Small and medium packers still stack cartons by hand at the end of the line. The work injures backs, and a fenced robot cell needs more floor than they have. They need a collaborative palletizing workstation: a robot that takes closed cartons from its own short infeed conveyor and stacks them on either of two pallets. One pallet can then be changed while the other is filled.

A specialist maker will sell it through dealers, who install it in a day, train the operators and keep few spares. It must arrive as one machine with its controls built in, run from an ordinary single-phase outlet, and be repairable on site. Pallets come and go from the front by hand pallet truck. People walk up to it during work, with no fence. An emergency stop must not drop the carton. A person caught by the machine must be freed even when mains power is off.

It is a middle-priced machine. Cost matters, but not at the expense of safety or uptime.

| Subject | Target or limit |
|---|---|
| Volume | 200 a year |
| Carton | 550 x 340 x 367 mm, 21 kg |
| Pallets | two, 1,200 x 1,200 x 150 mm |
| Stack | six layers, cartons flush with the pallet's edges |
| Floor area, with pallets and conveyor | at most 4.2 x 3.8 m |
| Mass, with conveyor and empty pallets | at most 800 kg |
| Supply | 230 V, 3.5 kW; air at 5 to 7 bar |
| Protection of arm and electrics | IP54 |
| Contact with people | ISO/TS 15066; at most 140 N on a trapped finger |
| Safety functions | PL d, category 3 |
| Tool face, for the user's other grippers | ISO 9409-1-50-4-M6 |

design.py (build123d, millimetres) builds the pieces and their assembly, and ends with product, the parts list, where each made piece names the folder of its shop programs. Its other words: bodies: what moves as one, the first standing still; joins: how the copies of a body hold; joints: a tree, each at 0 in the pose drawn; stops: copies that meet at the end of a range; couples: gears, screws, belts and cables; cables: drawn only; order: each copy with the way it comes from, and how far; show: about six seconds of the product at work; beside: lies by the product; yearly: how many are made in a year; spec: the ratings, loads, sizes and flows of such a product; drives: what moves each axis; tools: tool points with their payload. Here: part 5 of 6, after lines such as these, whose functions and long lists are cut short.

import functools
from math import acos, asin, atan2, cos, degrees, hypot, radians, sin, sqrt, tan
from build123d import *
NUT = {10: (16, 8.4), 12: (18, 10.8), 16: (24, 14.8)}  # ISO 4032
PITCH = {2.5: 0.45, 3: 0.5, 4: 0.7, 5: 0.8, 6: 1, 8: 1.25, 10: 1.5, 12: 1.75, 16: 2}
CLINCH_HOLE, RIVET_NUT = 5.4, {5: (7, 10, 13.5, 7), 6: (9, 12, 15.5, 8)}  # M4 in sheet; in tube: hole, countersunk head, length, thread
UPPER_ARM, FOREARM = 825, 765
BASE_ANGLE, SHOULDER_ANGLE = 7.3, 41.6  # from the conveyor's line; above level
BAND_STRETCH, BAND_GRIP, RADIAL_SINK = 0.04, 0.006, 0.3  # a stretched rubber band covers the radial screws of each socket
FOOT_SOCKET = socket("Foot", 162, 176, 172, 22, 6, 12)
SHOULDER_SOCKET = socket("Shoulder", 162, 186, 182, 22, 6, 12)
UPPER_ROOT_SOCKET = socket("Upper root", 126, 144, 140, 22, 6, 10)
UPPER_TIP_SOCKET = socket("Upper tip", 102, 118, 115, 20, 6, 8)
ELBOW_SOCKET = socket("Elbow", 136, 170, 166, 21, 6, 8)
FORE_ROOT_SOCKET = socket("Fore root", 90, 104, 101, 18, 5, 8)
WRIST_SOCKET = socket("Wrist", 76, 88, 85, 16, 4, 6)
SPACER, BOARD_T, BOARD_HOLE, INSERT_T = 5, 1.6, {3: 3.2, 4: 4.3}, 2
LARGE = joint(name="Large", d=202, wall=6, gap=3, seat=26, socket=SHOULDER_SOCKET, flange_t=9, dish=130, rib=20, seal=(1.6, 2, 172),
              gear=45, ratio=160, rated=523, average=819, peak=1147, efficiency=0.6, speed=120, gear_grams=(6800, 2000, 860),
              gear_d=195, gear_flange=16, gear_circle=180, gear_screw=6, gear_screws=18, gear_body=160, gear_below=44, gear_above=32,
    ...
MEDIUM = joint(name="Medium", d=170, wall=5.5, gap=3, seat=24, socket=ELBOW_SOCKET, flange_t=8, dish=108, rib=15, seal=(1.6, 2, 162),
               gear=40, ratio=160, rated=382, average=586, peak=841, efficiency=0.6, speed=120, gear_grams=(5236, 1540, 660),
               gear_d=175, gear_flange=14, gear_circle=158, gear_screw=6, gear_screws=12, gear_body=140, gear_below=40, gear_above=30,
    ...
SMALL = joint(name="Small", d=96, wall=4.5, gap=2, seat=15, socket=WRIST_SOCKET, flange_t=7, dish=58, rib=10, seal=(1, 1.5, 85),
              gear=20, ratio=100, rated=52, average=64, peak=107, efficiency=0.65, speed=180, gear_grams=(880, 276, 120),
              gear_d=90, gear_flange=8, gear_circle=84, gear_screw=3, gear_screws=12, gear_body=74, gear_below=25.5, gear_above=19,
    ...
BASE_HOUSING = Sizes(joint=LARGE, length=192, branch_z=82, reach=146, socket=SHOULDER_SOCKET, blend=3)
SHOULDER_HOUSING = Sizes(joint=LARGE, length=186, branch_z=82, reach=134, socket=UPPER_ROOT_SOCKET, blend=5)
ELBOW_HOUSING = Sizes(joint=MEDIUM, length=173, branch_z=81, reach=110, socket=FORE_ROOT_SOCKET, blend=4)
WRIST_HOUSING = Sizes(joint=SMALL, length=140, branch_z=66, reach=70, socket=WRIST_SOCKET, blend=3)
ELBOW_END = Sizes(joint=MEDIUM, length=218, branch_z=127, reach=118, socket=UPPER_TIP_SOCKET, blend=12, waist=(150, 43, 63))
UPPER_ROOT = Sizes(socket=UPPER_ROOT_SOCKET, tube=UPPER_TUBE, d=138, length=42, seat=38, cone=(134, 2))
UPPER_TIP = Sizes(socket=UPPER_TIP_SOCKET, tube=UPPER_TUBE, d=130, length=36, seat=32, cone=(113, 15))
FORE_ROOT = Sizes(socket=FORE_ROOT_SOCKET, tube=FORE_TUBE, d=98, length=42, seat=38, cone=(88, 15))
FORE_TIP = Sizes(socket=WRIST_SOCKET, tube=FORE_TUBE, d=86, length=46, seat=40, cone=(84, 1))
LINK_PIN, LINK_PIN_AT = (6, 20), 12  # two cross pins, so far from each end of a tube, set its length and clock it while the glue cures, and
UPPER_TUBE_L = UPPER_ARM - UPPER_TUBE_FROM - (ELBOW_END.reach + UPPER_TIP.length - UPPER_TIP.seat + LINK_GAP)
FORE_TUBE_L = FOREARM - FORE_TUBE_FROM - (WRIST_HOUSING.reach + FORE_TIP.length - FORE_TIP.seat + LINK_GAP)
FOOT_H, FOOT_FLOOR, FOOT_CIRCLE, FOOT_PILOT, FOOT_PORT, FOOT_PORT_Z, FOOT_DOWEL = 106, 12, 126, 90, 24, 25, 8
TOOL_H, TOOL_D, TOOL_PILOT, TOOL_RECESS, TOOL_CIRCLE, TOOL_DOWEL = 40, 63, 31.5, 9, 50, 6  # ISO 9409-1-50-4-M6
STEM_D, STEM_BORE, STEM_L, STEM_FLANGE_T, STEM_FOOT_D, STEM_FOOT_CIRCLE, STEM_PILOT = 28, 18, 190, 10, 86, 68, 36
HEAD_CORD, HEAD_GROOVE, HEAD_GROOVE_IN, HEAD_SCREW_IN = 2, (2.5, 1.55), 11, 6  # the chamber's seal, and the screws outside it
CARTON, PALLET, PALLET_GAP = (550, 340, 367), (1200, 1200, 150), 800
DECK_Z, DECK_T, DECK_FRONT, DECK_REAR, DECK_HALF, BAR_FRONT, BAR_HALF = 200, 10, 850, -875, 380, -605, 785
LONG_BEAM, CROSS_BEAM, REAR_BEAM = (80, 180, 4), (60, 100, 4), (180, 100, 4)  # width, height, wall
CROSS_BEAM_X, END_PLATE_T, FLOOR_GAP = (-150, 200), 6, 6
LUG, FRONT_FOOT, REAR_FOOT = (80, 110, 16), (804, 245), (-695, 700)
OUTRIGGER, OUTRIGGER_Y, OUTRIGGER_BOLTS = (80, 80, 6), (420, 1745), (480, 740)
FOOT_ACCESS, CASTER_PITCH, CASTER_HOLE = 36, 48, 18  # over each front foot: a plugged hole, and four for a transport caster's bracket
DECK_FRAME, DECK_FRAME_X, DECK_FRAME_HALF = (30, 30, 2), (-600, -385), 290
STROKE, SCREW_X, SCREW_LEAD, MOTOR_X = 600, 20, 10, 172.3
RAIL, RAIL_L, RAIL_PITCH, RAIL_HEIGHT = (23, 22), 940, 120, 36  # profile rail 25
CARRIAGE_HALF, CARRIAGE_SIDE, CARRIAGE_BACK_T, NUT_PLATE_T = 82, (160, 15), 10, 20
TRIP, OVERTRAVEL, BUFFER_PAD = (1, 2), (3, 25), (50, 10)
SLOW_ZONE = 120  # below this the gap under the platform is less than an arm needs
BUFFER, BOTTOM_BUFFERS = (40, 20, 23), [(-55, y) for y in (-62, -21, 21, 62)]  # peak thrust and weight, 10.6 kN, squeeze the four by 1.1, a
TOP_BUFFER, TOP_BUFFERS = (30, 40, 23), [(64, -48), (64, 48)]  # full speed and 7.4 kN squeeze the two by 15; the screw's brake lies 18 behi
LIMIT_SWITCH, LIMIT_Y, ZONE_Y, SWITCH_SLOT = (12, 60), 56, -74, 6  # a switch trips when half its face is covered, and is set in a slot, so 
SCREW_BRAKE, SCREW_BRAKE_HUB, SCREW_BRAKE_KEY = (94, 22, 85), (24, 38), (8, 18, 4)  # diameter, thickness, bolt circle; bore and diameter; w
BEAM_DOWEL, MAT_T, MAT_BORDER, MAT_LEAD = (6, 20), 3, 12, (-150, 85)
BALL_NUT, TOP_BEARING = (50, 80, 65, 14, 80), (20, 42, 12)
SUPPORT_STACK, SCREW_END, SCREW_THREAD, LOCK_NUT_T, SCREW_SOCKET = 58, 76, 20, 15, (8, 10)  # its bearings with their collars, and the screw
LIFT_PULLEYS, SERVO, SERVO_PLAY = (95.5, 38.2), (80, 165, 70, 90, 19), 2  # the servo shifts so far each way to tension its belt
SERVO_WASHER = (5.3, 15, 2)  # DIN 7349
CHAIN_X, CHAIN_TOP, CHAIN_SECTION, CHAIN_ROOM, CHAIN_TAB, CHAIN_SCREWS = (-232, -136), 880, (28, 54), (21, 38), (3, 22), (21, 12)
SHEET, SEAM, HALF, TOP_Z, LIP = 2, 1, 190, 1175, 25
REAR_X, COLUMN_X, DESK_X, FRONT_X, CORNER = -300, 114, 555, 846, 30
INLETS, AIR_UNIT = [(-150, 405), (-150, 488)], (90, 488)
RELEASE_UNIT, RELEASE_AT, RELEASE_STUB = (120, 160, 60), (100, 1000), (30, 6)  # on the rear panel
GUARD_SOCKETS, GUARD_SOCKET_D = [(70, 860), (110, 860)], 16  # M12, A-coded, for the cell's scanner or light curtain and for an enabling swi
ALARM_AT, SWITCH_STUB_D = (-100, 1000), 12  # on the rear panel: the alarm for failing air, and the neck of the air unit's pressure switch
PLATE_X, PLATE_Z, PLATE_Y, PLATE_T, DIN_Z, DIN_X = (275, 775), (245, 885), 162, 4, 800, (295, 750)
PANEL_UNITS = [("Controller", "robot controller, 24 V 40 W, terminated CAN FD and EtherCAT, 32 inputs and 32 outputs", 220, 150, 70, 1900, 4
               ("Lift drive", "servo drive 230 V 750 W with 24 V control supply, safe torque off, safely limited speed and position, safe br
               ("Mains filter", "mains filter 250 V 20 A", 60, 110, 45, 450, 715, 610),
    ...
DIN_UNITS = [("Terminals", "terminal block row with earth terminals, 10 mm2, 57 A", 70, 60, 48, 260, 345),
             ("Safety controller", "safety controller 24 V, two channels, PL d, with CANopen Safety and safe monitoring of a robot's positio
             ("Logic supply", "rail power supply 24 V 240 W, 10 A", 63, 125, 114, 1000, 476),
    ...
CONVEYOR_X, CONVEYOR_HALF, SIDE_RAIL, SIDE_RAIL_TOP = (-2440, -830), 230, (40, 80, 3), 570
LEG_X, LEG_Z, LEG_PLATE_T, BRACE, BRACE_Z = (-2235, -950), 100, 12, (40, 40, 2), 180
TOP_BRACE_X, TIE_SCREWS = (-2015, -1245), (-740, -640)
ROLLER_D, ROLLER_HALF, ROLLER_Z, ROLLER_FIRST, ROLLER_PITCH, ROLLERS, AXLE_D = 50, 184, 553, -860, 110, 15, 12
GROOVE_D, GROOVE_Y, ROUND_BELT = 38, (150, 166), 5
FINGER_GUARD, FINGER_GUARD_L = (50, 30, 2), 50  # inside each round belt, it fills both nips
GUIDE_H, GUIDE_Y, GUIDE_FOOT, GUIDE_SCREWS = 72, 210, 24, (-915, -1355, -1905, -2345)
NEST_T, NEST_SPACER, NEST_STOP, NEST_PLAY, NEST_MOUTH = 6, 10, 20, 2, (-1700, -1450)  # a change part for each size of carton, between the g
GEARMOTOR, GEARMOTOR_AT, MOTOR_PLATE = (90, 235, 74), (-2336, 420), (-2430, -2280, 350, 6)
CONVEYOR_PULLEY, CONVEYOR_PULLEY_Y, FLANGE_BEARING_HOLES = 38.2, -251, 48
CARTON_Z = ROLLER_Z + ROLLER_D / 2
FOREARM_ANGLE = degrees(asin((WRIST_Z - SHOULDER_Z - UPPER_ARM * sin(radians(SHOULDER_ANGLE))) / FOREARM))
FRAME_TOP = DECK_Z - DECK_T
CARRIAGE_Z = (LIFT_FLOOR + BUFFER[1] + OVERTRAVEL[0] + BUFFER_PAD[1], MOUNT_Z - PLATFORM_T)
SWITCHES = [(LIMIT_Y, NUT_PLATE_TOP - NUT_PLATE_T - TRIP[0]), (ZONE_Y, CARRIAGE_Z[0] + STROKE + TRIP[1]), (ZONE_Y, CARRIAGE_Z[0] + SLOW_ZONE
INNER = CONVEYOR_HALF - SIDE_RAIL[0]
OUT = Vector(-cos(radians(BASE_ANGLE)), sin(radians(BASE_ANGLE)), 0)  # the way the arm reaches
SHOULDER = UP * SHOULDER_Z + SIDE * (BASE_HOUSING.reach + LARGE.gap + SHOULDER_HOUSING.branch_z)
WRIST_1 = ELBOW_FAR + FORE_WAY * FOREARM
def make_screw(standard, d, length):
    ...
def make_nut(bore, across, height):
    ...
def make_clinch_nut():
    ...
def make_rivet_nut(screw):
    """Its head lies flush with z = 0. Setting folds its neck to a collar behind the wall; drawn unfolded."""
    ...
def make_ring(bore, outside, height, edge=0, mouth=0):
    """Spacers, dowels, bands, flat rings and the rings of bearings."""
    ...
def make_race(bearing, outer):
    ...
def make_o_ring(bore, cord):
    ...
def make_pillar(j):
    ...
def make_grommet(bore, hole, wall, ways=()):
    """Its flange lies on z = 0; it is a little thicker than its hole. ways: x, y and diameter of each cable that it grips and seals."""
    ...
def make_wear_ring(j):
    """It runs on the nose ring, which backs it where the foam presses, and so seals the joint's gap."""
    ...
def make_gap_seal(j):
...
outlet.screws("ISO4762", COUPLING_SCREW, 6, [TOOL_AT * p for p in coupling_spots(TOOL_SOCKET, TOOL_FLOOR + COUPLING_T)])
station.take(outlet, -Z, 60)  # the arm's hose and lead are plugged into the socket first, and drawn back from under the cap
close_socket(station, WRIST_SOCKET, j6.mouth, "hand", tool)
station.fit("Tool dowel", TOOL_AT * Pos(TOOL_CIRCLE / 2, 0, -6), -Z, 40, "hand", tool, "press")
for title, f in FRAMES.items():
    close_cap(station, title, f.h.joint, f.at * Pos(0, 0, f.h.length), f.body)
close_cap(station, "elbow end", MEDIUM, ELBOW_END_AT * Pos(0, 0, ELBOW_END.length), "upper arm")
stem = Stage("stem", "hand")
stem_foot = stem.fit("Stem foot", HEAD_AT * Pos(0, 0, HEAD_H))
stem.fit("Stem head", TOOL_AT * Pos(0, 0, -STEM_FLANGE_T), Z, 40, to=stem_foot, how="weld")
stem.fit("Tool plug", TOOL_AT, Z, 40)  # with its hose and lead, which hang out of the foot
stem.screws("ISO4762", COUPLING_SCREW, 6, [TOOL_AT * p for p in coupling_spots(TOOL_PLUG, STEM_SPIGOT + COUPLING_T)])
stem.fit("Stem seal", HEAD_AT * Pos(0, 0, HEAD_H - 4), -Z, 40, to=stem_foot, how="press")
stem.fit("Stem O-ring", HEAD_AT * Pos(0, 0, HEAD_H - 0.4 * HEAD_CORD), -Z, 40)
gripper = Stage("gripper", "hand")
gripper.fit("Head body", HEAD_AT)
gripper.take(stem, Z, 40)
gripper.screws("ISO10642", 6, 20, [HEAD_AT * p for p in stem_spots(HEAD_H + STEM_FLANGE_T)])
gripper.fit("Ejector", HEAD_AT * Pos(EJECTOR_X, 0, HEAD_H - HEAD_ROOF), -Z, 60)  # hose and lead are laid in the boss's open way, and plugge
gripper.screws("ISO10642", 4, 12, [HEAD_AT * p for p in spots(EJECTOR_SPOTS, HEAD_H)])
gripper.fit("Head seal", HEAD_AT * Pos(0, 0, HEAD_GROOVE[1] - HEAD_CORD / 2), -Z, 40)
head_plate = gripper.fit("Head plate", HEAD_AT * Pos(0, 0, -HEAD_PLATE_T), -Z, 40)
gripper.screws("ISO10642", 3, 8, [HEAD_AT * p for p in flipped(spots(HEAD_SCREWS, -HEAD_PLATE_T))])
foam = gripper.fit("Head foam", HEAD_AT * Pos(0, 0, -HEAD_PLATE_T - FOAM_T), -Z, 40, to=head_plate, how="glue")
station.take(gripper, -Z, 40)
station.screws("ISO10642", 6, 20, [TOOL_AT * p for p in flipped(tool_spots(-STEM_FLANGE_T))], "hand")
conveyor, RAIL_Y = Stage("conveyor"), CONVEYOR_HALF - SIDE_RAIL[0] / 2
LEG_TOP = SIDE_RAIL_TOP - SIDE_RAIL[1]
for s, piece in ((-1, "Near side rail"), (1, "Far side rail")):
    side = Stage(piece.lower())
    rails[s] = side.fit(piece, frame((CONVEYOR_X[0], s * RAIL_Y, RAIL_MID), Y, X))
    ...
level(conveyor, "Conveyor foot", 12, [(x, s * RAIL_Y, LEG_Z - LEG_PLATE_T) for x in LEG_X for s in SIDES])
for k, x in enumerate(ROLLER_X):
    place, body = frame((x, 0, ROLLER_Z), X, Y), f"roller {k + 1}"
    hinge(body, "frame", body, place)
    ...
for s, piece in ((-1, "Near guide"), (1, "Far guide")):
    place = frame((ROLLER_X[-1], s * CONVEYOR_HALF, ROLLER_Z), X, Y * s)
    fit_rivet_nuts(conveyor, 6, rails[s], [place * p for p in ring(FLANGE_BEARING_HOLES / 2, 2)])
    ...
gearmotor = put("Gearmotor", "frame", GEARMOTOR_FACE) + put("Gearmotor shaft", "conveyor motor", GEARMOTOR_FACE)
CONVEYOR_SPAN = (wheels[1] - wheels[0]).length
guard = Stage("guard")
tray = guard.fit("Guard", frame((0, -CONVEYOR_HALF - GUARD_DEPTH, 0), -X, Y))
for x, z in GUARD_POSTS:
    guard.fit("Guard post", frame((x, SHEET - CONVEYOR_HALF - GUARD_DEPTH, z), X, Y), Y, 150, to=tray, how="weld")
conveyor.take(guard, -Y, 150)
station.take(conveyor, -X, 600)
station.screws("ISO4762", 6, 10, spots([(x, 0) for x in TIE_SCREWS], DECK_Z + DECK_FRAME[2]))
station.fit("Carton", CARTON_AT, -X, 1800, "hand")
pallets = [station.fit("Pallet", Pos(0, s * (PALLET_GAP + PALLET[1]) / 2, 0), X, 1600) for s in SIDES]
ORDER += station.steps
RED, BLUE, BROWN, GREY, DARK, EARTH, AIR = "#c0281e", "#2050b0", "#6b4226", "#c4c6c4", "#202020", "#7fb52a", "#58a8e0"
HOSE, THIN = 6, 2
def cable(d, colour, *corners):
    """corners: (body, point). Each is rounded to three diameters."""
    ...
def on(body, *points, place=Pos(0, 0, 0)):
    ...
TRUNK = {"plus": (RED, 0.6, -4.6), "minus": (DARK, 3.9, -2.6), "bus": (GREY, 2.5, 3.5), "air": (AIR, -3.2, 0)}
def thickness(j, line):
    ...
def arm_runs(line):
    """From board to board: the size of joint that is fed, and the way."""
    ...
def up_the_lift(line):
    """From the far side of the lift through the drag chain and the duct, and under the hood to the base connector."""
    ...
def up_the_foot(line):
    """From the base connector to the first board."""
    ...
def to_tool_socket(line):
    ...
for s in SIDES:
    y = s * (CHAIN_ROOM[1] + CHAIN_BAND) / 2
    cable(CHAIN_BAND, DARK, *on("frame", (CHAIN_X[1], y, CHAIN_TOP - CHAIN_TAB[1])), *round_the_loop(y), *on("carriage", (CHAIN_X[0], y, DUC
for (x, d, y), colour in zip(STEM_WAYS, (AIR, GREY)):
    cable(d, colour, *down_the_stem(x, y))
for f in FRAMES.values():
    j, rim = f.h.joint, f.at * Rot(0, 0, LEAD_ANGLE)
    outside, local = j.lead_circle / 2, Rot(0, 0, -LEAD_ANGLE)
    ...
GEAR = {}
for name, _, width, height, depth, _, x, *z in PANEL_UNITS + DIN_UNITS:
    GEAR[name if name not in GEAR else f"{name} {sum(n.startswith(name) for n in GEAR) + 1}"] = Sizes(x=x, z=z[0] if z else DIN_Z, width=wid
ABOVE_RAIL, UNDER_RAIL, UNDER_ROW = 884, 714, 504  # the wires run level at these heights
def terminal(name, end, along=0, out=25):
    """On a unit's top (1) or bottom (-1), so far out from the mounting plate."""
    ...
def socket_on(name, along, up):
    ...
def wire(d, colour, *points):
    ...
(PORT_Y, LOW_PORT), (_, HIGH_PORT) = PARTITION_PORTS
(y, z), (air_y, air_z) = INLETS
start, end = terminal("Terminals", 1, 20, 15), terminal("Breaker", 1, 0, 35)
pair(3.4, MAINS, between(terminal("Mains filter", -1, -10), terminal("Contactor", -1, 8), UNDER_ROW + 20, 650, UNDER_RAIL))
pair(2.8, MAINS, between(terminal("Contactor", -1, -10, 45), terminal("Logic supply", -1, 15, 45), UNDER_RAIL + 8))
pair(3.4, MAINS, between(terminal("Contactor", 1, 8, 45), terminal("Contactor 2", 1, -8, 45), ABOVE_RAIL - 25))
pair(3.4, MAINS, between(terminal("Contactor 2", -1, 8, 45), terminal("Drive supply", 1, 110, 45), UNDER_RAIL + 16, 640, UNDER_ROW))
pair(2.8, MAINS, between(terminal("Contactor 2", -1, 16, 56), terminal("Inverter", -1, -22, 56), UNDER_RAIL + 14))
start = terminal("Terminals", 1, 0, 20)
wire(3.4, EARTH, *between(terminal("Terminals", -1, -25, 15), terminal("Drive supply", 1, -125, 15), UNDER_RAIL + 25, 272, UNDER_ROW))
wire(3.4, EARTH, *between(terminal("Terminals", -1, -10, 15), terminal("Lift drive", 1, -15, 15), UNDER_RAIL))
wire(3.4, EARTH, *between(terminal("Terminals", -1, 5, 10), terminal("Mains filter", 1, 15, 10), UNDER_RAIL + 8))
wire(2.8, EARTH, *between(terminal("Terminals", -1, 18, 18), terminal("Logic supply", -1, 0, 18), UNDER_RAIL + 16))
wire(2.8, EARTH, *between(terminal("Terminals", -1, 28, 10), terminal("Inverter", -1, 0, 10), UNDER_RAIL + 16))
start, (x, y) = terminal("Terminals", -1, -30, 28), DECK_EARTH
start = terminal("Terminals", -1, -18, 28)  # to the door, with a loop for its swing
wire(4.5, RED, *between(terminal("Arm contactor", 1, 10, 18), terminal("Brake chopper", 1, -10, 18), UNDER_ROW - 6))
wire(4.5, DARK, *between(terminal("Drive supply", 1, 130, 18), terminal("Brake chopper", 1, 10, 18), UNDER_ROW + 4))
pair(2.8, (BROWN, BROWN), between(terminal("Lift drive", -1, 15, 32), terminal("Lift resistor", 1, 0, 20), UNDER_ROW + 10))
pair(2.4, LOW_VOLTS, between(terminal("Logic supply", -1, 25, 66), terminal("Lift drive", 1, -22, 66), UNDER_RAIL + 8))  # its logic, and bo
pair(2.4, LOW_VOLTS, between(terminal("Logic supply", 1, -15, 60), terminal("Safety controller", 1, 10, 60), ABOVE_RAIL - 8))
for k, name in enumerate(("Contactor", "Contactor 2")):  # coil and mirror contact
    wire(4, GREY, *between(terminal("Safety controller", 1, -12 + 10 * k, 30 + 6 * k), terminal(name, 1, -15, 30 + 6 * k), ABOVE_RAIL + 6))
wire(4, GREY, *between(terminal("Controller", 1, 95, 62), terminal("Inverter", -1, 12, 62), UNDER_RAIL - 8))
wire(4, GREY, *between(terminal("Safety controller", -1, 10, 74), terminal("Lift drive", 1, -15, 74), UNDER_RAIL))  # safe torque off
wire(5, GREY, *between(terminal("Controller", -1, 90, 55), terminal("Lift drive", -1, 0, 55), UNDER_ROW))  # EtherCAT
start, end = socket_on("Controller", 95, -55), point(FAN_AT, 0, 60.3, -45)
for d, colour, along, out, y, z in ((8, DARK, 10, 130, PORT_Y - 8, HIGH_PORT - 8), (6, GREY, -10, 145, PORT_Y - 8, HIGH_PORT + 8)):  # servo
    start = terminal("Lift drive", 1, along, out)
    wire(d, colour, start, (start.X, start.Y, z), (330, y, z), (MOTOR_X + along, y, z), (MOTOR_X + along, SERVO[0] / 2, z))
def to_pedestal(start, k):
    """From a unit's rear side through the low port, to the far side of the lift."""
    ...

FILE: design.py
def rear_side(name, out, up):
    unit = GEAR[name]
    return Vector(unit.x - unit.width / 2, PLATE_Y - out, unit.z + up)


start, z = socket_on("Arm contactor", 0, -15), LOW_PORT + LOW_WAYS[0][1]
plus = [start, (start.X, 55, start.Z), (330, 55, z), *to_pedestal(Vector(280, 90, z), 1)[1:]]
for k, (line, run) in enumerate((("plus", plus), ("minus", to_pedestal(rear_side("Drive supply", 45, -23), 2)))):
    cable(thickness(LARGE, line), TRUNK[line][0], *on("frame", *run, (CHAIN_X[1] - 8 * k, 165, 340 + 10 * k)), *up_the_lift(line))
(y, z), start = (PORT_Y + HIGH_WAYS[3][0], HIGH_PORT + HIGH_WAYS[3][1]), terminal("Lift drive", 1, 20, 152)  # the screw's brake and speed sensor
wire(6, GREY, start, (start.X, start.Y, z), (400, start.Y, z), (330, y, z), (140, y, z), (140, y, 850), (140, 0, 850), (90, 0, 850), (90, 0, SCREW_BRAKE_Z + 11),
     (SCREW_X + SCREW_BRAKE[0] / 2, 0, SCREW_BRAKE_Z + 11))


def from_safety(along, y, z, up=15):
    """From the safety controller's front to a way in the partition."""
    start = socket_on("Safety controller", along, up)
    out = start.Y - (20 if up > 0 else 32 + along / 2)
    return [start, (start.X, out, start.Z), (start.X, out, z), (300, y, z)] if z > start.Z else [start, (start.X, 7 - along / 2, start.Z), (245, 7 - along / 2, start.Z), (245, 7 - along / 2, z), (245, y, z)]


SWITCH_END = LIMIT_X + LIMIT_SWITCH[1]
for (at_y, at_z), along, (aside, up, _) in ((SWITCHES[0], -16, LOW_WAYS[7]), (SWITCHES[2], 17, LOW_WAYS[2])):
    y, z = PORT_Y + aside, LOW_PORT + up
    wire(4, GREY, *from_safety(along, y, z), (195 + along / 4, y, z), (195 + along / 4, at_y, at_z), (SWITCH_END, at_y, at_z))
y, z = PORT_Y + HIGH_WAYS[4][0], HIGH_PORT + HIGH_WAYS[4][1]
wire(4, GREY, *from_safety(-5, y, z), (192, y, z), (192, y, SWITCHES[1][1]), (192, *SWITCHES[1]), (SWITCH_END, *SWITCHES[1]))
y, z = PORT_Y + HIGH_WAYS[5][0], HIGH_PORT + HIGH_WAYS[5][1]
wire(4, GREY, *from_safety(6, y, z), (200, y, z), (200, y, 1130), (200, 155, 1130), (MAT_LEAD[0], 155, 1130), (*MAT_LEAD, 1130), (*MAT_LEAD, TOP_Z))


def high_way(k):
    return PORT_Y + HIGH_WAYS[k][0], HIGH_PORT + HIGH_WAYS[k][1]


def to_rear_panel(k, x, y, z):
    """From a way of the high port, along the far cover, into the back of a unit on the rear panel."""
    (port_y, port_z), turn_x = high_way(k), REAR_X + 50 + 3 * (k - 6)
    return [(205, port_y, port_z), (165, 180, port_z), (-200, 180, port_z), (turn_x, 180, z), (turn_x, y, z), (x, y, z)]


# The arm's bus lead passes through the release unit, and takes up the four release cores there.
RELEASE_X, (y, z) = REAR_X + RELEASE_STUB[1], RELEASE_AT
wire(4, GREY, *from_safety(-16, *high_way(6), -15), *to_rear_panel(6, RELEASE_X, y + 6, z + 6))
cable(LARGE.bus, GREY, *on("frame", (RELEASE_X, y - 7, z), (-215, y - 7, z), (-215, 165, z), (CHAIN_X[1] - 16, 165, z)), *up_the_lift("bus"))
start = terminal("Lift drive", 1, -20, 115)
wire(4, GREY, start, (start.X, start.Y, high_way(7)[1]), (400, start.Y, high_way(7)[1]), (310, *high_way(7)), *to_rear_panel(7, RELEASE_X, y + 6, z - 6))
for k, along, at in zip((8, 9), (-5, 6), GUARD_SOCKETS):
    wire(4, GREY, *from_safety(along, *high_way(k), -15), *to_rear_panel(k, REAR_X - GUARD_SOCKET[0][1], *at))
AIR_X = REAR_X + AIR_STUB[1]
# The release unit takes in the pressure switch's lead, and feeds the alarm. Both leads stay behind the moving duct.
wire(4, GREY, (AIR_X, *AIR_UNIT), (-268, *AIR_UNIT), (-268, y - 3, z - 11), (RELEASE_X, y - 3, z - 11))
wire(4, GREY, (RELEASE_X, y - 3, z + 11), (-268, y - 3, z + 11), (-268, *ALARM_AT), (REAR_X - ALARM[0][1], *ALARM_AT))
wire(8, AIR, (REAR_X + 22, air_y, air_z), (-252, air_y, air_z), (-252, air_y + 60, air_z), (-264, -30, air_z), (-264, AIR_PORTS[0][0], air_z), (AIR_X, AIR_PORTS[0][0], air_z))
cable(HOSE, AIR, *on("frame", (AIR_X, AIR_PORTS[1][0], air_z), (-262, AIR_PORTS[1][0], air_z), (-225, 165, air_z), (CHAIN_X[1] - 24, 165, air_z)), *up_the_lift("air"))
hose = up_the_foot("air")
for _, run in arm_runs("air")[1:]:
    hose += run[1:]
cable(HOSE, AIR, *hose, *to_tool_socket("air")[1:])


def under_deck(start, k, s):
    """On down through a port in the deck, and under the rear beam."""
    x, y = DECK_PORTS[s > 0][0], DECK_PORTS[s > 0][1] + 7 * (k - 5) * (s > 0)
    around = [(-236, 165, 330 + 10 * k), (-236, y, 330 + 10 * k)] if s < 0 else [(x + 50, 165, 330 + 10 * k)]
    return to_pedestal(start, k) + around + [(x, y, 330 + 10 * k), (x, y, 80), (OUTRIGGER_X + 20, y, 80)]


for s, k in ((-1, 7), (1, 4)):  # pallet sensors, inside the outriggers
    x, end, z = OUTRIGGER_X + 20, s * (OUTRIGGER_Y[1] - SENSOR_PORT), FRAME_TOP - OUTRIGGER[1] / 2
    wire(4, GREY, *under_deck(rear_side("Controller", 45 - 8 * s, -30), k, s), (x, s * (OUTRIGGER_Y[0] - 60), 80), (x, s * (OUTRIGGER_Y[0] - 25), z), (x, end - s * 120, z),
         (OUTRIGGER_X, end, z), (OUTRIGGER_X, end, SENSOR_Z + 27))
BEHIND = CONVEYOR_HALF + 6
wire(4, GREY, *under_deck(rear_side("Controller", 30, -10), 5, 1), (LEG_X[1] + 60, BEHIND, 80), (LEG_X[1] - 20, BEHIND, 80), (LEG_X[1] - 20, BEHIND, EYE_Z - 30),
     (LEG_X[1] - 20, GUIDE_Y + 7, EYE_Z), (EYE_X + 18, GUIDE_Y + 7, EYE_Z))
start = terminal("Inverter", 1, 0, 30)
way = under_deck(Vector(258, start.Y, ABOVE_RAIL + 18), 6, 1)[2:]
wire(6, GREY, start, (start.X, start.Y, ABOVE_RAIL + 18), (258, start.Y - 35, ABOVE_RAIL + 18), *way, (LEG_X[1] + 60, BEHIND + 7, 80), (LEG_X[1], BEHIND + 7, BRACE_Z), (LEG_X[0] - 20, BEHIND, BRACE_Z),
     (LEG_X[0] - 20, BEHIND, LEG_TOP - 30), (GEARMOTOR_AT[0], BEHIND, LEG_TOP - 8), (GEARMOTOR_AT[0], 150, LEG_TOP - 8), (GEARMOTOR_AT[0], 60, LEG_TOP + 10), (GEARMOTOR_AT[0], -20, LEG_TOP + 10),
     (GEARMOTOR_AT[0], -20, GEARMOTOR_AT[1] + GEARMOTOR[0] / 2))
def reach(radius, height):
    """Shoulder, elbow and first wrist angles that move the upright tool out and up by so much."""
    drawn = WRIST_1 - SHOULDER
    out, up = drawn.dot(OUT) + radius, drawn.Z + height
    span = hypot(out, up)
    upper = degrees(atan2(up, out) + acos((UPPER_ARM ** 2 + span ** 2 - FOREARM ** 2) / (2 * UPPER_ARM * span)))
    bend = 180 - degrees(acos((UPPER_ARM ** 2 + FOREARM ** 2 - span ** 2) / (2 * UPPER_ARM * FOREARM)))
    shoulder, elbow = SHOULDER_ANGLE - upper, bend - (SHOULDER_ANGLE - FOREARM_ANGLE)
    return {"shoulder": round(shoulder, 2), "elbow": round(elbow, 2), "wrist 1": round(-shoulder - elbow, 2)}


SET_DOWN = PALLET[2] - CARTON_Z + 1  # at work the lift stays above the zone in which it may only creep down
SHOW = [{"move": {"lift": 320, **reach(0, 150)}, "seconds": 1.6},
        {"move": {"base": 80, "wrist 2": 8, "wrist 3": -80, "conveyor": 1080, **reach(60, 150)}, "seconds": 1.4},
        {"move": {"lift": SLOW_ZONE, "wrist 2": 0, **reach(120, SET_DOWN - SLOW_ZONE)}, "seconds": 1.5},
        {"move": {"lift": 320, **reach(0, 150)}, "seconds": 1.4},
        {"move": {"base": 0, "wrist 3": 0}, "seconds": 1.2},
        {"move": {"lift": SLOW_ZONE, **reach(0, -SLOW_ZONE)}, "seconds": 1.3}]


# ================================================================ what the pieces are
ALU, HARD_ALU, CAST_ALU, STEEL, SHEET_STEEL = "aluminium 6061-T6", "aluminium 7075-T6", "aluminium A356", "mild steel S235", "steel DC01"
SILVER, BLACK, WHITE, GREEN = "#d2d2d0 paint", "#1c1c1a paint", "#f2f2ef paint", "#9be08a paint"


def made(folder, material, finish):
    return {"folder": folder, "material": material, "finish": finish}


def bought(name, material, finish, grams=None, threads=(), **more):
    return {"bought": name, "material": material, "finish": finish, **({"grams": grams} if grams else {}), **({"threads": list(threads)} if threads else {}), **more}


def tapped(places, d, depth, pitch=None, male=False):
    return [{"male": male, "d": d, "pitch": pitch or PITCH[d], "from": numbers(p.position), "to": numbers(point(p, 0, 0, -depth))} for p in places]


def reducer(j):
    return f"strain wave reducer, hollow high-torque unit {j.gear} with crossed roller bearing and lip seals, {j.ratio} to 1, {j.rated} N m rated, {j.average} average, {j.peak} peak"


def motor(j):
    return f"frameless torque motor {j.motor_d} x {j.stack}, 48 V, " + "{} N m, {} N m peak, {} rpm, {} N m/A".format(*j.motor)


def encoder_ring(kind, bore, outside, material):
    return bought(f"magnetic encoder ring, {kind}, bore {bore}", material, "dark grey plastic", threads=tapped([ring_screw_spot(outside / 2)], 3, (outside - bore) / 2))


def brake(j):
    return f"spring-applied brake, hollow, with keyed hub, {j.brake_nm} N m, 24 V"


def bearing(sizes):
    return "thin section ball bearing {} x {} x {}, sealed".format(*sizes)


PANEL_THREAD = tapped([Pos(0, 0, -1)], LOCK_D, 14, 1.5, True)
SERVO_NAME = "AC servo motor 230 V 750 W, 2.4 N m, 3000 rpm, flange 80, with brake and safe multi-turn absolute encoder"
GEARMOTOR_NAME = "geared three-phase motor 230 V 120 W, 120 rpm, 7 N m, flange 90"
RAIL_NAME, BALL_SCREW_NAME = f"profile rail 25, {RAIL_L} long, tapped from below, with two flanged carriages", f"ball screw and nut 32 x 10, ends machined, 25 x {SCREW_END} for an FK25"
SUPPORT_NAME, LOCK_NAME, HINGE_NAME = "fixed ball screw support unit FK25, paired angular bearings", "quarter-turn cabinet lock M22", "concealed cabinet hinge, weld-on"
ROLLER_NAME, LAMP_NAME, ISOLATOR_NAME = "conveyor roller 50 x 368, two grooves, collared axle 12", "signal beacon 24 V 1 W, 22 mm", "main switch 2-pole 32 A 230 V, 22 mm"
SCREW_BRAKE_NAME = "slim spring-applied brake 12 N m, 24 V 19 W, with keyed hub and two-channel speed sensor"
FLANGE_BEARING_NAME = "flange bearing unit KFL001, bore 12"


def band(s):
    return bought(f"flat rubber sealing ring {s.band} wide, free bore {s.step * (1 - BAND_STRETCH):.0f}", "rubber EPDM", "#d2d2d0 plastic")


def grommet(hole):
    return bought(f"push-in cable grommet for a {hole} mm hole", "rubber EPDM", "black rubber")


def cable_seal(hole, ways):
    return bought(f"push-in sealing grommet for a {hole} mm hole, pierced for {len(ways)}", "rubber EPDM", "black rubber")


def rivet_nut(screw):
    *_, length, thread = RIVET_NUT[screw]
    return bought(f"blind rivet nut M{screw}, countersunk head", "steel", "zinc steel", threads=tapped([Pos(0, 0, thread - length)], screw, thread))


def pulley(teeth, bore, hub, keyway=0):
    return bought(f"timing pulley HTD 5M, {teeth} teeth, bore {bore}" + ", with keyway" * bool(keyway), "steel", "blackened steel",
                  threads=tapped([Pos(hub / 2, 0, 4.5) * Rot(0, 90, 0)], 4, (hub - bore) / 2 - keyway))

if __name__ == "__main__":
    assembly = Compound(children=[
        *[place * make_housing(BASE_HOUSING) for place in PLACES["Base housing"]],  # Base housing
        *[place * make_housing(SHOULDER_HOUSING) for place in PLACES["Shoulder housing"]],  # Shoulder housing
        *[place * make_housing(ELBOW_END) for place in PLACES["Elbow end"]],  # Elbow end
        *[place * make_housing(ELBOW_HOUSING) for place in PLACES["Elbow housing"]],  # Elbow housing
        *[place * make_housing(WRIST_HOUSING) for place in PLACES["Wrist housing"]],  # Wrist housing
        *[place * make_cap(LARGE) for place in PLACES["Large cap"]],  # Large cap
        *[place * make_cap(MEDIUM) for place in PLACES["Medium cap"]],  # Medium cap
        *[place * make_cap(SMALL) for place in PLACES["Small cap"]],  # Small cap
        *[place * make_cap_insert(LARGE) for place in PLACES["Large cap insert"]],  # Large cap insert
        *[place * make_cap_insert(MEDIUM) for place in PLACES["Medium cap insert"]],  # Medium cap insert
        *[place * make_cap_insert(SMALL) for place in PLACES["Small cap insert"]],  # Small cap insert
        *[place * make_o_ring(LARGE.lip_d - LARGE.cord / 2, LARGE.cord) for place in PLACES["Large cap seal"]],  # Large cap seal
        *[place * make_o_ring(MEDIUM.lip_d - MEDIUM.cord / 2, MEDIUM.cord) for place in PLACES["Medium cap seal"]],  # Medium cap seal
        *[place * make_o_ring(SMALL.lip_d - SMALL.cord / 2, SMALL.cord) for place in PLACES["Small cap seal"]],  # Small cap seal
        *[place * make_reducer_housing(LARGE) for place in PLACES["Large reducer housing"]],  # Large reducer housing
        *[place * make_reducer_housing(MEDIUM) for place in PLACES["Medium reducer housing"]],  # Medium reducer housing
        *[place * make_reducer_housing(SMALL) for place in PLACES["Small reducer housing"]],  # Small reducer housing
        *[place * make_reducer_output(LARGE) for place in PLACES["Large reducer output"]],  # Large reducer output
        *[place * make_reducer_output(MEDIUM) for place in PLACES["Medium reducer output"]],  # Medium reducer output
        *[place * make_reducer_output(SMALL) for place in PLACES["Small reducer output"]],  # Small reducer output
        *[place * make_reducer_input(LARGE) for place in PLACES["Large reducer input"]],  # Large reducer input
        *[place * make_reducer_input(MEDIUM) for place in PLACES["Medium reducer input"]],  # Medium reducer input
        *[place * make_reducer_input(SMALL) for place in PLACES["Small reducer input"]],  # Small reducer input
        *[place * make_stator(LARGE) for place in PLACES["Large stator"]],  # Large stator
        *[place * make_stator(MEDIUM) for place in PLACES["Medium stator"]],  # Medium stator
        *[place * make_stator(SMALL) for place in PLACES["Small stator"]],  # Small stator
        *[place * make_winding(LARGE) for place in PLACES["Large winding"]],  # Large winding
        *[place * make_winding(MEDIUM) for place in PLACES["Medium winding"]],  # Medium winding
        *[place * make_winding(SMALL) for place in PLACES["Small winding"]],  # Small winding
        *[place * make_rotor(LARGE) for place in PLACES["Large rotor"]],  # Large rotor
        *[place * make_rotor(MEDIUM) for place in PLACES["Medium rotor"]],  # Medium rotor
        *[place * make_rotor(SMALL) for place in PLACES["Small rotor"]],  # Small rotor
        *[place * make_rotor_shaft(LARGE) for place in PLACES["Large rotor shaft"]],  # Large rotor shaft
        *[place * make_rotor_shaft(MEDIUM) for place in PLACES["Medium rotor shaft"]],  # Medium rotor shaft
        *[place * make_rotor_shaft(SMALL) for place in PLACES["Small rotor shaft"]],  # Small rotor shaft
        *[place * make_motor_casing(LARGE) for place in PLACES["Large motor casing"]],  # Large motor casing
        *[place * make_motor_casing(MEDIUM) for place in PLACES["Medium motor casing"]],  # Medium motor casing
        *[place * make_motor_casing(SMALL) for place in PLACES["Small motor casing"]],  # Small motor casing
        *[place * make_brake_plate(LARGE) for place in PLACES["Large brake plate"]],  # Large brake plate
        *[place * make_brake_plate(MEDIUM) for place in PLACES["Medium brake plate"]],  # Medium brake plate
        *[place * make_brake_plate(SMALL) for place in PLACES["Small brake plate"]],  # Small brake plate
        *[place * make_race(LARGE.bearing, False) for place in PLACES["Large rotor bearing inner"]],  # Large rotor bearing inner
        *[place * make_race(MEDIUM.bearing, False) for place in PLACES["Medium rotor bearing inner"]],  # Medium rotor bearing inner
        *[place * make_race(SMALL.bearing, False) for place in PLACES["Small rotor bearing inner"]],  # Small rotor bearing inner
        *[place * make_race(LARGE.bearing, True) for place in PLACES["Large rotor bearing outer"]],  # Large rotor bearing outer
        *[place * make_race(MEDIUM.bearing, True) for place in PLACES["Medium rotor bearing outer"]],  # Medium rotor bearing outer
        *[place * make_race(SMALL.bearing, True) for place in PLACES["Small rotor bearing outer"]],  # Small rotor bearing outer
        *[place * make_wave_washer(LARGE) for place in PLACES["Large wave washer"]],  # Large wave washer
        *[place * make_wave_washer(MEDIUM) for place in PLACES["Medium wave washer"]],  # Medium wave washer
        *[place * make_wave_washer(SMALL) for place in PLACES["Small wave washer"]],  # Small wave washer
        *[place * make_brake(LARGE) for place in PLACES["Large brake"]],  # Large brake
        *[place * make_brake(MEDIUM) for place in PLACES["Medium brake"]],  # Medium brake
        *[place * make_brake(SMALL) for place in PLACES["Small brake"]],  # Small brake
        *[place * make_brake_hub(LARGE) for place in PLACES["Large brake hub"]],  # Large brake hub
        *[place * make_brake_hub(MEDIUM) for place in PLACES["Medium brake hub"]],  # Medium brake hub
        *[place * make_brake_hub(SMALL) for place in PLACES["Small brake hub"]],  # Small brake hub
        *[place * make_brake_key(LARGE) for place in PLACES["Large brake key"]],  # Large brake key
        *[place * make_brake_key(MEDIUM) for place in PLACES["Medium brake key"]],  # Medium brake key
        *[place * make_brake_key(SMALL) for place in PLACES["Small brake key"]],  # Small brake key
        *[place * make_encoder_ring(LARGE.tail_d, LARGE.ring_d + 12) for place in PLACES["Large motor ring"]],  # Large motor ring
        *[place * make_encoder_ring(MEDIUM.tail_d, MEDIUM.ring_d + 12) for place in PLACES["Medium motor ring"]],  # Medium motor ring
        *[place * make_encoder_ring(SMALL.tail_d, SMALL.ring_d + 12) for place in PLACES["Small motor ring"]],  # Small motor ring
        *[place * make_encoder_ring(LARGE.tube_bearing[0], LARGE.ring_d) for place in PLACES["Large output ring"]],  # Large output ring
        *[place * make_encoder_ring(MEDIUM.tube_bearing[0], MEDIUM.ring_d) for place in PLACES["Medium output ring"]],  # Medium output ring
        *[place * make_encoder_ring(SMALL.tube_bearing[0], SMALL.ring_d) for place in PLACES["Small output ring"]],  # Small output ring
        *[place * make_reader(LARGE) for place in PLACES["Large reader"]],  # Large reader
        *[place * make_reader(MEDIUM) for place in PLACES["Medium reader"]],  # Medium reader
        *[place * make_reader(SMALL) for place in PLACES["Small reader"]],  # Small reader
        *[place * make_pillar(LARGE) for place in PLACES["Large pillar"]],  # Large pillar
        *[place * make_pillar(MEDIUM) for place in PLACES["Medium pillar"]],  # Medium pillar
        *[place * make_pillar(SMALL) for place in PLACES["Small pillar"]],  # Small pillar
        *[place * make_encoder_bracket(LARGE) for place in PLACES["Large encoder bracket"]],  # Large encoder bracket
        *[place * make_encoder_bracket(MEDIUM) for place in PLACES["Medium encoder bracket"]],  # Medium encoder bracket
        *[place * make_encoder_bracket(SMALL) for place in PLACES["Small encoder bracket"]],  # Small encoder bracket
        *[place * make_race(LARGE.tube_bearing, False) for place in PLACES["Large tube bearing inner"]],  # Large tube bearing inner
        *[place * make_race(MEDIUM.tube_bearing, False) for place in PLACES["Medium tube bearing inner"]],  # Medium tube bearing inner
        *[place * make_race(SMALL.tube_bearing, False) for place in PLACES["Small tube bearing inner"]],  # Small tube bearing inner
        *[place * make_race(LARGE.tube_bearing, True) for place in PLACES["Large tube bearing outer"]],  # Large tube bearing outer
        *[place * make_race(MEDIUM.tube_bearing, True) for place in PLACES["Medium tube bearing outer"]],  # Medium tube bearing outer
        *[place * make_race(SMALL.tube_bearing, True) for place in PLACES["Small tube bearing outer"]],  # Small tube bearing outer
        *[place * make_ring(LARGE.pillar + 0.2, LARGE.pillar + 3, SPACER) for place in PLACES["Large spacer"]],  # Large spacer
        *[place * make_ring(MEDIUM.pillar + 0.2, MEDIUM.pillar + 3, SPACER) for place in PLACES["Medium spacer"]],  # Medium spacer
        *[place * make_ring(SMALL.pillar + 0.2, SMALL.pillar + 3, SPACER) for place in PLACES["Small spacer"]],  # Small spacer
        *[place * make_drive_board(LARGE) for place in PLACES["Large drive board"]],  # Large drive board
        *[place * make_drive_board(MEDIUM) for place in PLACES["Medium drive board"]],  # Medium drive board
        *[place * make_drive_board(SMALL) for place in PLACES["Small drive board"]],  # Small drive board
        *[place * make_heat_pad(LARGE) for place in PLACES["Large heat pad"]],  # Large heat pad
        *[place * make_heat_pad(MEDIUM) for place in PLACES["Medium heat pad"]],  # Medium heat pad
        *[place * make_heat_pad(SMALL) for place in PLACES["Small heat pad"]],  # Small heat pad
        *[place * make_output_flange(LARGE) for place in PLACES["Large output flange"]],  # Large output flange
        *[place * make_output_flange(MEDIUM) for place in PLACES["Medium output flange"]],  # Medium output flange
        *[place * make_output_flange(SMALL) for place in PLACES["Small output flange"]],  # Small output flange
        *[place * make_cable_tube(LARGE) for place in PLACES["Large cable tube"]],  # Large cable tube
        *[place * make_cable_tube(MEDIUM) for place in PLACES["Medium cable tube"]],  # Medium cable tube
        *[place * make_cable_tube(SMALL) for place in PLACES["Small cable tube"]],  # Small cable tube
        *[place * make_tube_liner(LARGE) for place in PLACES["Large tube liner"]],  # Large tube liner
        *[place * make_tube_liner(MEDIUM) for place in PLACES["Medium tube liner"]],  # Medium tube liner
        *[place * make_tube_liner(SMALL) for place in PLACES["Small tube liner"]],  # Small tube liner
        *[place * make_ring(0, LARGE.dowel, 2 * LARGE.dowel) for place in PLACES["Large dowel"]],  # Large dowel
        *[place * make_ring(0, MEDIUM.dowel, 2 * MEDIUM.dowel) for place in PLACES["Medium dowel"]],  # Medium dowel
        *[place * make_ring(0, SMALL.dowel, 2 * SMALL.dowel) for place in PLACES["Small dowel"]],  # Small dowel
        *[place * make_nose_ring(LARGE) for place in PLACES["Large nose ring"]],  # Large nose ring
        *[place * make_nose_ring(MEDIUM) for place in PLACES["Medium nose ring"]],  # Medium nose ring
        *[place * make_nose_ring(SMALL) for place in PLACES["Small nose ring"]],  # Small nose ring
        *[place * make_wear_ring(LARGE) for place in PLACES["Large wear ring"]],  # Large wear ring
        *[place * make_wear_ring(MEDIUM) for place in PLACES["Medium wear ring"]],  # Medium wear ring
        *[place * make_wear_ring(SMALL) for place in PLACES["Small wear ring"]],  # Small wear ring
        *[place * make_gap_seal(LARGE) for place in PLACES["Large gap seal"]],  # Large gap seal
        *[place * make_gap_seal(MEDIUM) for place in PLACES["Medium gap seal"]],  # Medium gap seal
        *[place * make_gap_seal(SMALL) for place in PLACES["Small gap seal"]],  # Small gap seal
        *[place * make_band(FOOT_SOCKET) for place in PLACES["Foot band"]],  # Foot band
        *[place * make_band(SHOULDER_SOCKET) for place in PLACES["Shoulder band"]],  # Shoulder band
        *[place * make_band(UPPER_ROOT_SOCKET) for place in PLACES["Upper root band"]],  # Upper root band
        *[place * make_band(UPPER_TIP_SOCKET) for place in PLACES["Upper tip band"]],  # Upper tip band
        *[place * make_band(ELBOW_SOCKET) for place in PLACES["Elbow band"]],  # Elbow band
        *[place * make_band(FORE_ROOT_SOCKET) for place in PLACES["Fore root band"]],  # Fore root band
        *[place * make_band(WRIST_SOCKET) for place in PLACES["Wrist band"]],  # Wrist band
        *[place * make_link_fitting(UPPER_ROOT) for place in PLACES["Upper root fitting"]],  # Upper root fitting
        *[place * make_link_fitting(UPPER_TIP) for place in PLACES["Upper tip fitting"]],  # Upper tip fitting
        *[place * make_link_fitting(FORE_ROOT) for place in PLACES["Fore root fitting"]],  # Fore root fitting
        *[place * make_link_fitting(FORE_TIP) for place in PLACES["Fore tip fitting"]],  # Fore tip fitting
        *[place * make_link_tube(UPPER_ROOT, UPPER_TIP, UPPER_TUBE_L) for place in PLACES["Upper tube"]],  # Upper tube
        *[place * make_link_tube(FORE_ROOT, FORE_TIP, FORE_TUBE_L) for place in PLACES["Fore tube"]],  # Fore tube
        *[place * make_ring(0, *LINK_PIN) for place in PLACES["Link pin"]],  # Link pin
        *[place * make_foot() for place in PLACES["Foot"]],  # Foot
        *[place * make_base_connector() for place in PLACES["Base connector"]],  # Base connector
        *[place * make_ring(0, FOOT_DOWEL, 20) for place in PLACES["Foot dowel"]],  # Foot dowel
        *[place * make_tool_flange() for place in PLACES["Tool flange"]],  # Tool flange
        *[place * make_ring(0, TOOL_DOWEL, 12) for place in PLACES["Tool dowel"]],  # Tool dowel
        *[place * make_tool_socket() for place in PLACES["Tool socket"]],  # Tool socket
        *[place * make_tool_plug() for place in PLACES["Tool plug"]],  # Tool plug
        *[place * make_stem_head() for place in PLACES["Stem head"]],  # Stem head
        *[place * make_stem_foot() for place in PLACES["Stem foot"]],  # Stem foot
        *[place * make_stem_seal() for place in PLACES["Stem seal"]],  # Stem seal
        *[place * make_o_ring(STEM_PILOT - HEAD_CORD / 2, HEAD_CORD) for place in PLACES["Stem O-ring"]],  # Stem O-ring
        *[place * make_head_seal() for place in PLACES["Head seal"]],  # Head seal
        *[place * make_head_body() for place in PLACES["Head body"]],  # Head body
        *[place * make_head_plate() for place in PLACES["Head plate"]],  # Head plate
        *[place * make_head_foam() for place in PLACES["Head foam"]],  # Head foam
        *[place * make_ejector() for place in PLACES["Ejector"]],  # Ejector
        *[place * make_deck() for place in PLACES["Deck"]],  # Deck

        *[place * make_rear_beam() for place in PLACES["Rear beam"]],  # Rear beam
        *[place * make_tube(LONG_BEAM, LONG_BEAM_L) for place in PLACES["Long beam"]],  # Long beam
        *[place * make_tube(CROSS_BEAM, 2 * (DECK_HALF - LONG_BEAM[0])) for place in PLACES["Cross beam"]],  # Cross beam
        *[place * make_plate(2 * DECK_HALF, FRAME_TOP - FLOOR_GAP, END_PLATE_T) for place in PLACES["Front plate"]],  # Front plate
        *[place * make_plate(*REAR_BEAM[:2], END_PLATE_T) for place in PLACES["Beam cap"]],  # Beam cap
        *[place * make_plate(*LUG, 16) for place in PLACES["Foot lug"]],  # Foot lug
        *[place * make_levelling_foot(16, 70, 14, 120) for place in PLACES["Base foot"]],  # Base foot
        *[place * make_outrigger() for place in PLACES["Outrigger"]],  # Outrigger
        *[place * make_grommet(6, SENSOR_PORT_D, OUTRIGGER[2]) for place in PLACES["Outrigger grommet"]],  # Outrigger grommet
        *[place * make_grommet(0, DECK_PORT_D, DECK_T, DECK_WAYS[0]) for place in PLACES["Near deck grommet"]],  # Near deck grommet
        *[place * make_grommet(0, DECK_PORT_D, DECK_T, DECK_WAYS[1]) for place in PLACES["Far deck grommet"]],  # Far deck grommet
        *[place * make_grommet(0, FOOT_ACCESS, DECK_T) for place in PLACES["Deck plug"]],  # Deck plug
        *[place * make_ring(3.7, 6.14, 12) for place in PLACES["Cover pin"]],  # Cover pin
        *[place * make_stop_strip() for place in PLACES["Stop strip"]],  # Stop strip
        *[place * make_floor_bracket() for place in PLACES["Floor bracket"]],  # Floor bracket
        *[place * make_pallet_sensor() for place in PLACES["Pallet sensor"]],  # Pallet sensor
        *[place * make_frame_bar(TIE_X, TIE_SCREWS) for place in PLACES["Tie bar"]],  # Tie bar
        *[place * make_frame_bar((-FRAME_BAR_HALF, FRAME_BAR_HALF), DECK_FRAME_HOLES) for place in PLACES["Deck frame bar"]],  # Deck frame bar
        *[place * make_tube(DECK_FRAME, DECK_FRAME_X[1] - DECK_FRAME_X[0]) for place in PLACES["Deck frame end"]],  # Deck frame end
        *[place * make_lift_foot() for place in PLACES["Lift foot"]],  # Lift foot
        *[place * make_upright() for place in PLACES["Upright"]],  # Upright
        *[place * make_lift_back() for place in PLACES["Lift back"]],  # Lift back
        *[place * make_top_beam() for place in PLACES["Top beam"]],  # Top beam
        *[place * make_ring(0, *BEAM_DOWEL) for place in PLACES["Beam dowel"]],  # Beam dowel
        *[place * make_carriage_side() for place in PLACES["Carriage side"]],  # Carriage side
        *[place * make_plate(CARRIAGE_Z[1] - CARRIAGE_Z[0], 2 * CARRIAGE_INNER, CARRIAGE_BACK_T) for place in PLACES["Carriage back"]],  # Carriage back
        *[place * make_nut_plate() for place in PLACES["Nut plate"]],  # Nut plate
        *[place * make_plate(BUFFER_PAD[0], 2 * CARRIAGE_HALF, BUFFER_PAD[1]) for place in PLACES["Buffer pad"]],  # Buffer pad
        *[place * make_platform() for place in PLACES["Platform"]],  # Platform
        *[place * make_hood() for place in PLACES["Hood"]],  # Hood
        *[place * make_rail_shim() for place in PLACES["Rail shim"]],  # Rail shim
        *[place * make_chain_post() for place in PLACES["Chain post"]],  # Chain post
        *[place * make_cable_duct() for place in PLACES["Cable duct"]],  # Cable duct
        *[place * make_duct_seal() for place in PLACES["Duct seal"]],  # Duct seal
        *[place * make_duct_bracket() for place in PLACES["Duct bracket"]],  # Duct bracket
        *[place * make_chain_end() for place in PLACES["Drag chain end"]],  # Drag chain end
        *[place * make_rail() for place in PLACES["Lift rail"]],  # Lift rail
        *[place * make_rail_block() for place in PLACES["Rail block"]],  # Rail block
        *[place * make_ball_screw() for place in PLACES["Ball screw"]],  # Ball screw
        *[place * make_ball_nut() for place in PLACES["Ball nut"]],  # Ball nut
        *[place * make_screw_brake() for place in PLACES["Screw brake"]],  # Screw brake
        *[place * make_screw_brake_hub() for place in PLACES["Screw brake hub"]],  # Screw brake hub
        *[place * make_screw_key() for place in PLACES["Screw key"]],  # Screw key
        *[place * make_screw_support() for place in PLACES["Screw support"]],  # Screw support
        *[place * make_ring(25, 36, SUPPORT_STACK) for place in PLACES["Screw support ring"]],  # Screw support ring
        *[place * make_ring(25, 38, LOCK_NUT_T) for place in PLACES["Screw lock nut"]],  # Screw lock nut
        *[place * make_race(TOP_BEARING, False) for place in PLACES["Top bearing inner"]],  # Top bearing inner
        *[place * make_race(TOP_BEARING, True) for place in PLACES["Top bearing outer"]],  # Top bearing outer
        *[place * make_buffer(*BUFFER) for place in PLACES["Buffer"]],  # Buffer
        *[place * make_buffer(*TOP_BUFFER) for place in PLACES["Top buffer"]],  # Top buffer
        *[place * make_ring(0, *LIMIT_SWITCH, 0.5) for place in PLACES["Limit switch"]],  # Limit switch
        *[place * make_nut(LIMIT_SWITCH[0], 17, 4) for place in PLACES["Switch nut"]],  # Switch nut
        *[place * make_motor_case(*SERVO[:4], 5, SERVO[4]) for place in PLACES["Lift servo"]],  # Lift servo
        *[place * make_motor_shaft(SERVO[4], 45, True) for place in PLACES["Lift servo shaft"]],  # Lift servo shaft
        *[place * make_pulley(LIFT_PULLEYS[0], SERVO[4], 40, True) for place in PLACES["Screw pulley"]],  # Screw pulley
        *[place * make_pulley(LIFT_PULLEYS[1], SERVO[4], 34, True) for place in PLACES["Servo pulley"]],  # Servo pulley
        *[place * make_key() for place in PLACES["Pulley key"]],  # Pulley key
        *[place * make_ring(*SERVO_WASHER) for place in PLACES["Servo washer"]],  # Servo washer
        *[place * make_belt(*(d - 1.1 for d in LIFT_PULLEYS), MOTOR_X - SCREW_X, 3, 15) for place in PLACES["Lift belt"]],  # Lift belt
        *[place * make_side_cover(COLUMN_COVER) for place in PLACES["Column cover"]],  # Column cover
        *[place * make_side_cover(REAR_COVER) for place in PLACES["Rear cover"]],  # Rear cover
        *[place * make_rear_panel() for place in PLACES["Rear panel"]],  # Rear panel
        *[place * make_top_cover() for place in PLACES["Top cover"]],  # Top cover
        *[place * make_safety_mat() for place in PLACES["Safety mat"]],  # Safety mat
        *[place * make_cabinet_side(True) for place in PLACES["Door side"]],  # Door side
        *[place * make_cabinet_side(False) for place in PLACES["Blind side"]],  # Blind side
        *[place * make_desk() for place in PLACES["Desk"]],  # Desk
        *[place * make_cabinet_front() for place in PLACES["Cabinet front"]],  # Cabinet front
        *[place * make_partition() for place in PLACES["Partition"]],  # Partition
        *[place * make_mounting_plate() for place in PLACES["Mounting plate"]],  # Mounting plate
        *[place * make_hatch() for place in PLACES["Hatch"]],  # Hatch
        *[place * make_hinge_pocket() for place in PLACES["Hinge pocket"]],  # Hinge pocket
        *[place * make_door_spacer() for place in PLACES["Door spacer"]],  # Door spacer
        *[place * make_door_ring(-STOP_LAP, STOP_LAP, SHEET) for place in PLACES["Door stop"]],  # Door stop
        *[place * make_door_gasket() for place in PLACES["Door gasket"]],  # Door gasket
        *[place * make_door() for place in PLACES["Door"]],  # Door
        *[place * make_door_frame() for place in PLACES["Door frame"]],  # Door frame
        *[place * make_hinge_leaf(True) for place in PLACES["Hinge door leaf"]],  # Hinge door leaf
        *[place * make_hinge_leaf(False) for place in PLACES["Hinge frame leaf"]],  # Hinge frame leaf
        *[place * make_panel_part(LOCK_BODY) for place in PLACES["Lock body"]],  # Lock body
        *[place * make_lock_barrel() for place in PLACES["Lock barrel"]],  # Lock barrel
        *[place * make_lock_cam() for place in PLACES["Lock cam"]],  # Lock cam
        *[place * make_nut(LOCK_D, 27, 5) for place in PLACES["Panel nut"]],  # Panel nut
        *[place * make_panel_part(BUTTON) for place in PLACES["Push button"]],  # Push button
        *[place * make_panel_part(USB_PORT, 30) for place in PLACES["USB port"]],  # USB port
        *[place * make_panel_part(STOP_BUTTON) for place in PLACES["Emergency stop"]],  # Emergency stop
        *[place * make_panel_part(LAMP_BASE) for place in PLACES["Lamp base"]],  # Lamp base
        *[place * make_panel_part(LAMP_DOME) for place in PLACES["Lamp dome"]],  # Lamp dome
        *[place * make_panel_part(ISOLATOR, 64) for place in PLACES["Isolator"]],  # Isolator
        *[place * make_isolator_knob() for place in PLACES["Isolator knob"]],  # Isolator knob
        *[place * make_screen() for place in PLACES["Screen"]],  # Screen
        *[place * make_screen_clamp() for place in PLACES["Screen clamp"]],  # Screen clamp
        *[place * make_vent(45) for place in PLACES["Filter fan"]],  # Filter fan
        *[place * make_vent(12) for place in PLACES["Exhaust filter"]],  # Exhaust filter
        *[place * make_din_rail() for place in PLACES["Mounting rail"]],  # Mounting rail
        *[place * make_grommet(0, PORT_D, SHEET, LOW_WAYS) for place in PLACES["Low port grommet"]],  # Low port grommet
        *[place * make_grommet(0, PORT_D, SHEET, HIGH_WAYS) for place in PLACES["High port grommet"]],  # High port grommet
        *[place * make_ring(4.3, 10, 1.5) for place in PLACES["Earth lug"]],  # Earth lug
        *[place * make_screw("ISO4762", 4, 8) for place in PLACES["Earth screw"]],  # Earth screw
        *[place * make_panel_part(INLET) for place in PLACES["Mains inlet"]],  # Mains inlet
        *[place * make_panel_part(INLET) for place in PLACES["Air inlet"]],  # Air inlet
        *[place * make_nut(20, 24, 5) for place in PLACES["Inlet nut"]],  # Inlet nut
        *[place * make_air_unit() for place in PLACES["Air unit"]],  # Air unit

        *[place * make_release_unit() for place in PLACES["Release unit"]],  # Release unit
        *[place * make_panel_part(GUARD_SOCKET) for place in PLACES["Guard socket"]],  # Guard socket
        *[place * make_nut(GUARD_SOCKET_D, 19, 3) for place in PLACES["Socket nut"]],  # Socket nut
        *[place * make_panel_part(ALARM) for place in PLACES["Air alarm"]],  # Air alarm
        *[place * make_side_rail(1) for place in PLACES["Near side rail"]],  # Near side rail
        *[place * make_side_rail(-1) for place in PLACES["Far side rail"]],  # Far side rail
        *[place * make_rail_cap() for place in PLACES["Rail cap"]],  # Rail cap
        *[place * make_tube(FINGER_GUARD, FINGER_GUARD_L) for place in PLACES["Finger guard"]],  # Finger guard
        *[place * make_tube((SIDE_RAIL[1], SIDE_RAIL[0], SIDE_RAIL[2]), LEG_TOP - LEG_Z) for place in PLACES["Leg"]],  # Leg
        *[place * make_plate(SIDE_RAIL[1], SIDE_RAIL[0], LEG_PLATE_T, 12) for place in PLACES["Leg plate"]],  # Leg plate
        *[place * make_tube(BRACE, LEG_X[1] - LEG_X[0] - SIDE_RAIL[1]) for place in PLACES["Long brace"]],  # Long brace
        *[place * make_tube(BRACE, 2 * INNER) for place in PLACES["Cross brace"]],  # Cross brace
        *[place * make_motor_plate() for place in PLACES["Motor plate"]],  # Motor plate
        *[place * make_guide(-1) for place in PLACES["Near guide"]],  # Near guide
        *[place * make_guide(1) for place in PLACES["Far guide"]],  # Far guide
        *[place * make_carton_nest() for place in PLACES["Carton nest"]],  # Carton nest
        *[place * make_ring(5.3, 10, NEST_SPACER) for place in PLACES["Nest spacer"]],  # Nest spacer
        *[place * make_guard() for place in PLACES["Guard"]],  # Guard
        *[place * make_guard_post() for place in PLACES["Guard post"]],  # Guard post
        *[place * make_levelling_foot(12, 76, 25, 130) for place in PLACES["Conveyor foot"]],  # Conveyor foot
        *[place * make_roller(False) for place in PLACES["Roller"]],  # Roller
        *[place * make_roller_axle() for place in PLACES["Roller axle"]],  # Roller axle
        *[place * make_roller(True) for place in PLACES["Drive roller"]],  # Drive roller
        *[place * make_belt(GROOVE_D, GROOVE_D, ROLLER_PITCH, ROUND_BELT, ROUND_BELT) for place in PLACES["Round belt"]],  # Round belt
        *[place * make_flange_bearing() for place in PLACES["Flange bearing"]],  # Flange bearing
        *[place * make_ring(AXLE_D, 20, 16) for place in PLACES["Flange bearing ring"]],  # Flange bearing ring
        *[place * make_motor_case(*GEARMOTOR[:2], 36, GEARMOTOR_CIRCLE, 6, AXLE_D) for place in PLACES["Gearmotor"]],  # Gearmotor
        *[place * make_motor_shaft(AXLE_D, 55) for place in PLACES["Gearmotor shaft"]],  # Gearmotor shaft
        *[place * make_pulley(CONVEYOR_PULLEY, AXLE_D, 28) for place in PLACES["Conveyor pulley"]],  # Conveyor pulley
        *[place * make_belt(CONVEYOR_PULLEY - 1.1, CONVEYOR_PULLEY - 1.1, CONVEYOR_SPAN, 3, 15) for place in PLACES["Conveyor belt"]],  # Conveyor belt
        *[place * make_unit(36, 20, 14, EYE_HOLES, 3) for place in PLACES["Photo eye"]],  # Photo eye
        *[place * make_clinch_nut() for place in PLACES["Clinch nut"]],  # Clinch nut
        *[place * make_rivet_nut(5) for place in PLACES["Rivet nut M5"]],  # Rivet nut M5
        *[place * make_rivet_nut(6) for place in PLACES["Rivet nut M6"]],  # Rivet nut M6
        *[place * make_nut(10, *NUT[10]) for place in PLACES["Nut M10"]],  # Nut M10
        *[place * make_nut(12, *NUT[12]) for place in PLACES["Nut M12"]],  # Nut M12
        *[place * make_nut(16, *NUT[16]) for place in PLACES["Nut M16"]],  # Nut M16
        *[place * make_carton() for place in PLACES["Carton"]],  # Carton
        *[place * make_pallet() for place in PLACES["Pallet"]],  # Pallet
        *[place * make_panel_unit(*PANEL_UNITS[0][2:5]) for place in PLACES["Controller"]],  # Controller
        *[place * make_panel_unit(*PANEL_UNITS[1][2:5]) for place in PLACES["Lift drive"]],  # Lift drive
        *[place * make_panel_unit(*PANEL_UNITS[2][2:5]) for place in PLACES["Mains filter"]],  # Mains filter
        *[place * make_panel_unit(*PANEL_UNITS[3][2:5]) for place in PLACES["Drive supply"]],  # Drive supply
        *[place * make_panel_unit(*PANEL_UNITS[4][2:5]) for place in PLACES["Brake chopper"]],  # Brake chopper
        *[place * make_panel_unit(*PANEL_UNITS[5][2:5]) for place in PLACES["Lift resistor"]],  # Lift resistor
        *[place * make_panel_unit(*PANEL_UNITS[6][2:5]) for place in PLACES["Arm breaker"]],  # Arm breaker
        *[place * make_panel_unit(*PANEL_UNITS[7][2:5]) for place in PLACES["Arm contactor"]],  # Arm contactor
        *[place * make_din_unit(*DIN_UNITS[0][2:5]) for place in PLACES["Terminals"]],  # Terminals
        *[place * make_din_unit(*DIN_UNITS[1][2:5]) for place in PLACES["Safety controller"]],  # Safety controller
        *[place * make_din_unit(*DIN_UNITS[2][2:5]) for place in PLACES["Logic supply"]],  # Logic supply
        *[place * make_din_unit(*DIN_UNITS[3][2:5]) for place in PLACES["Contactor"]],  # Contactor
        *[place * make_din_unit(*DIN_UNITS[5][2:5]) for place in PLACES["Inverter"]],  # Inverter
        *[place * make_din_unit(*DIN_UNITS[6][2:5]) for place in PLACES["Breaker"]],  # Breaker
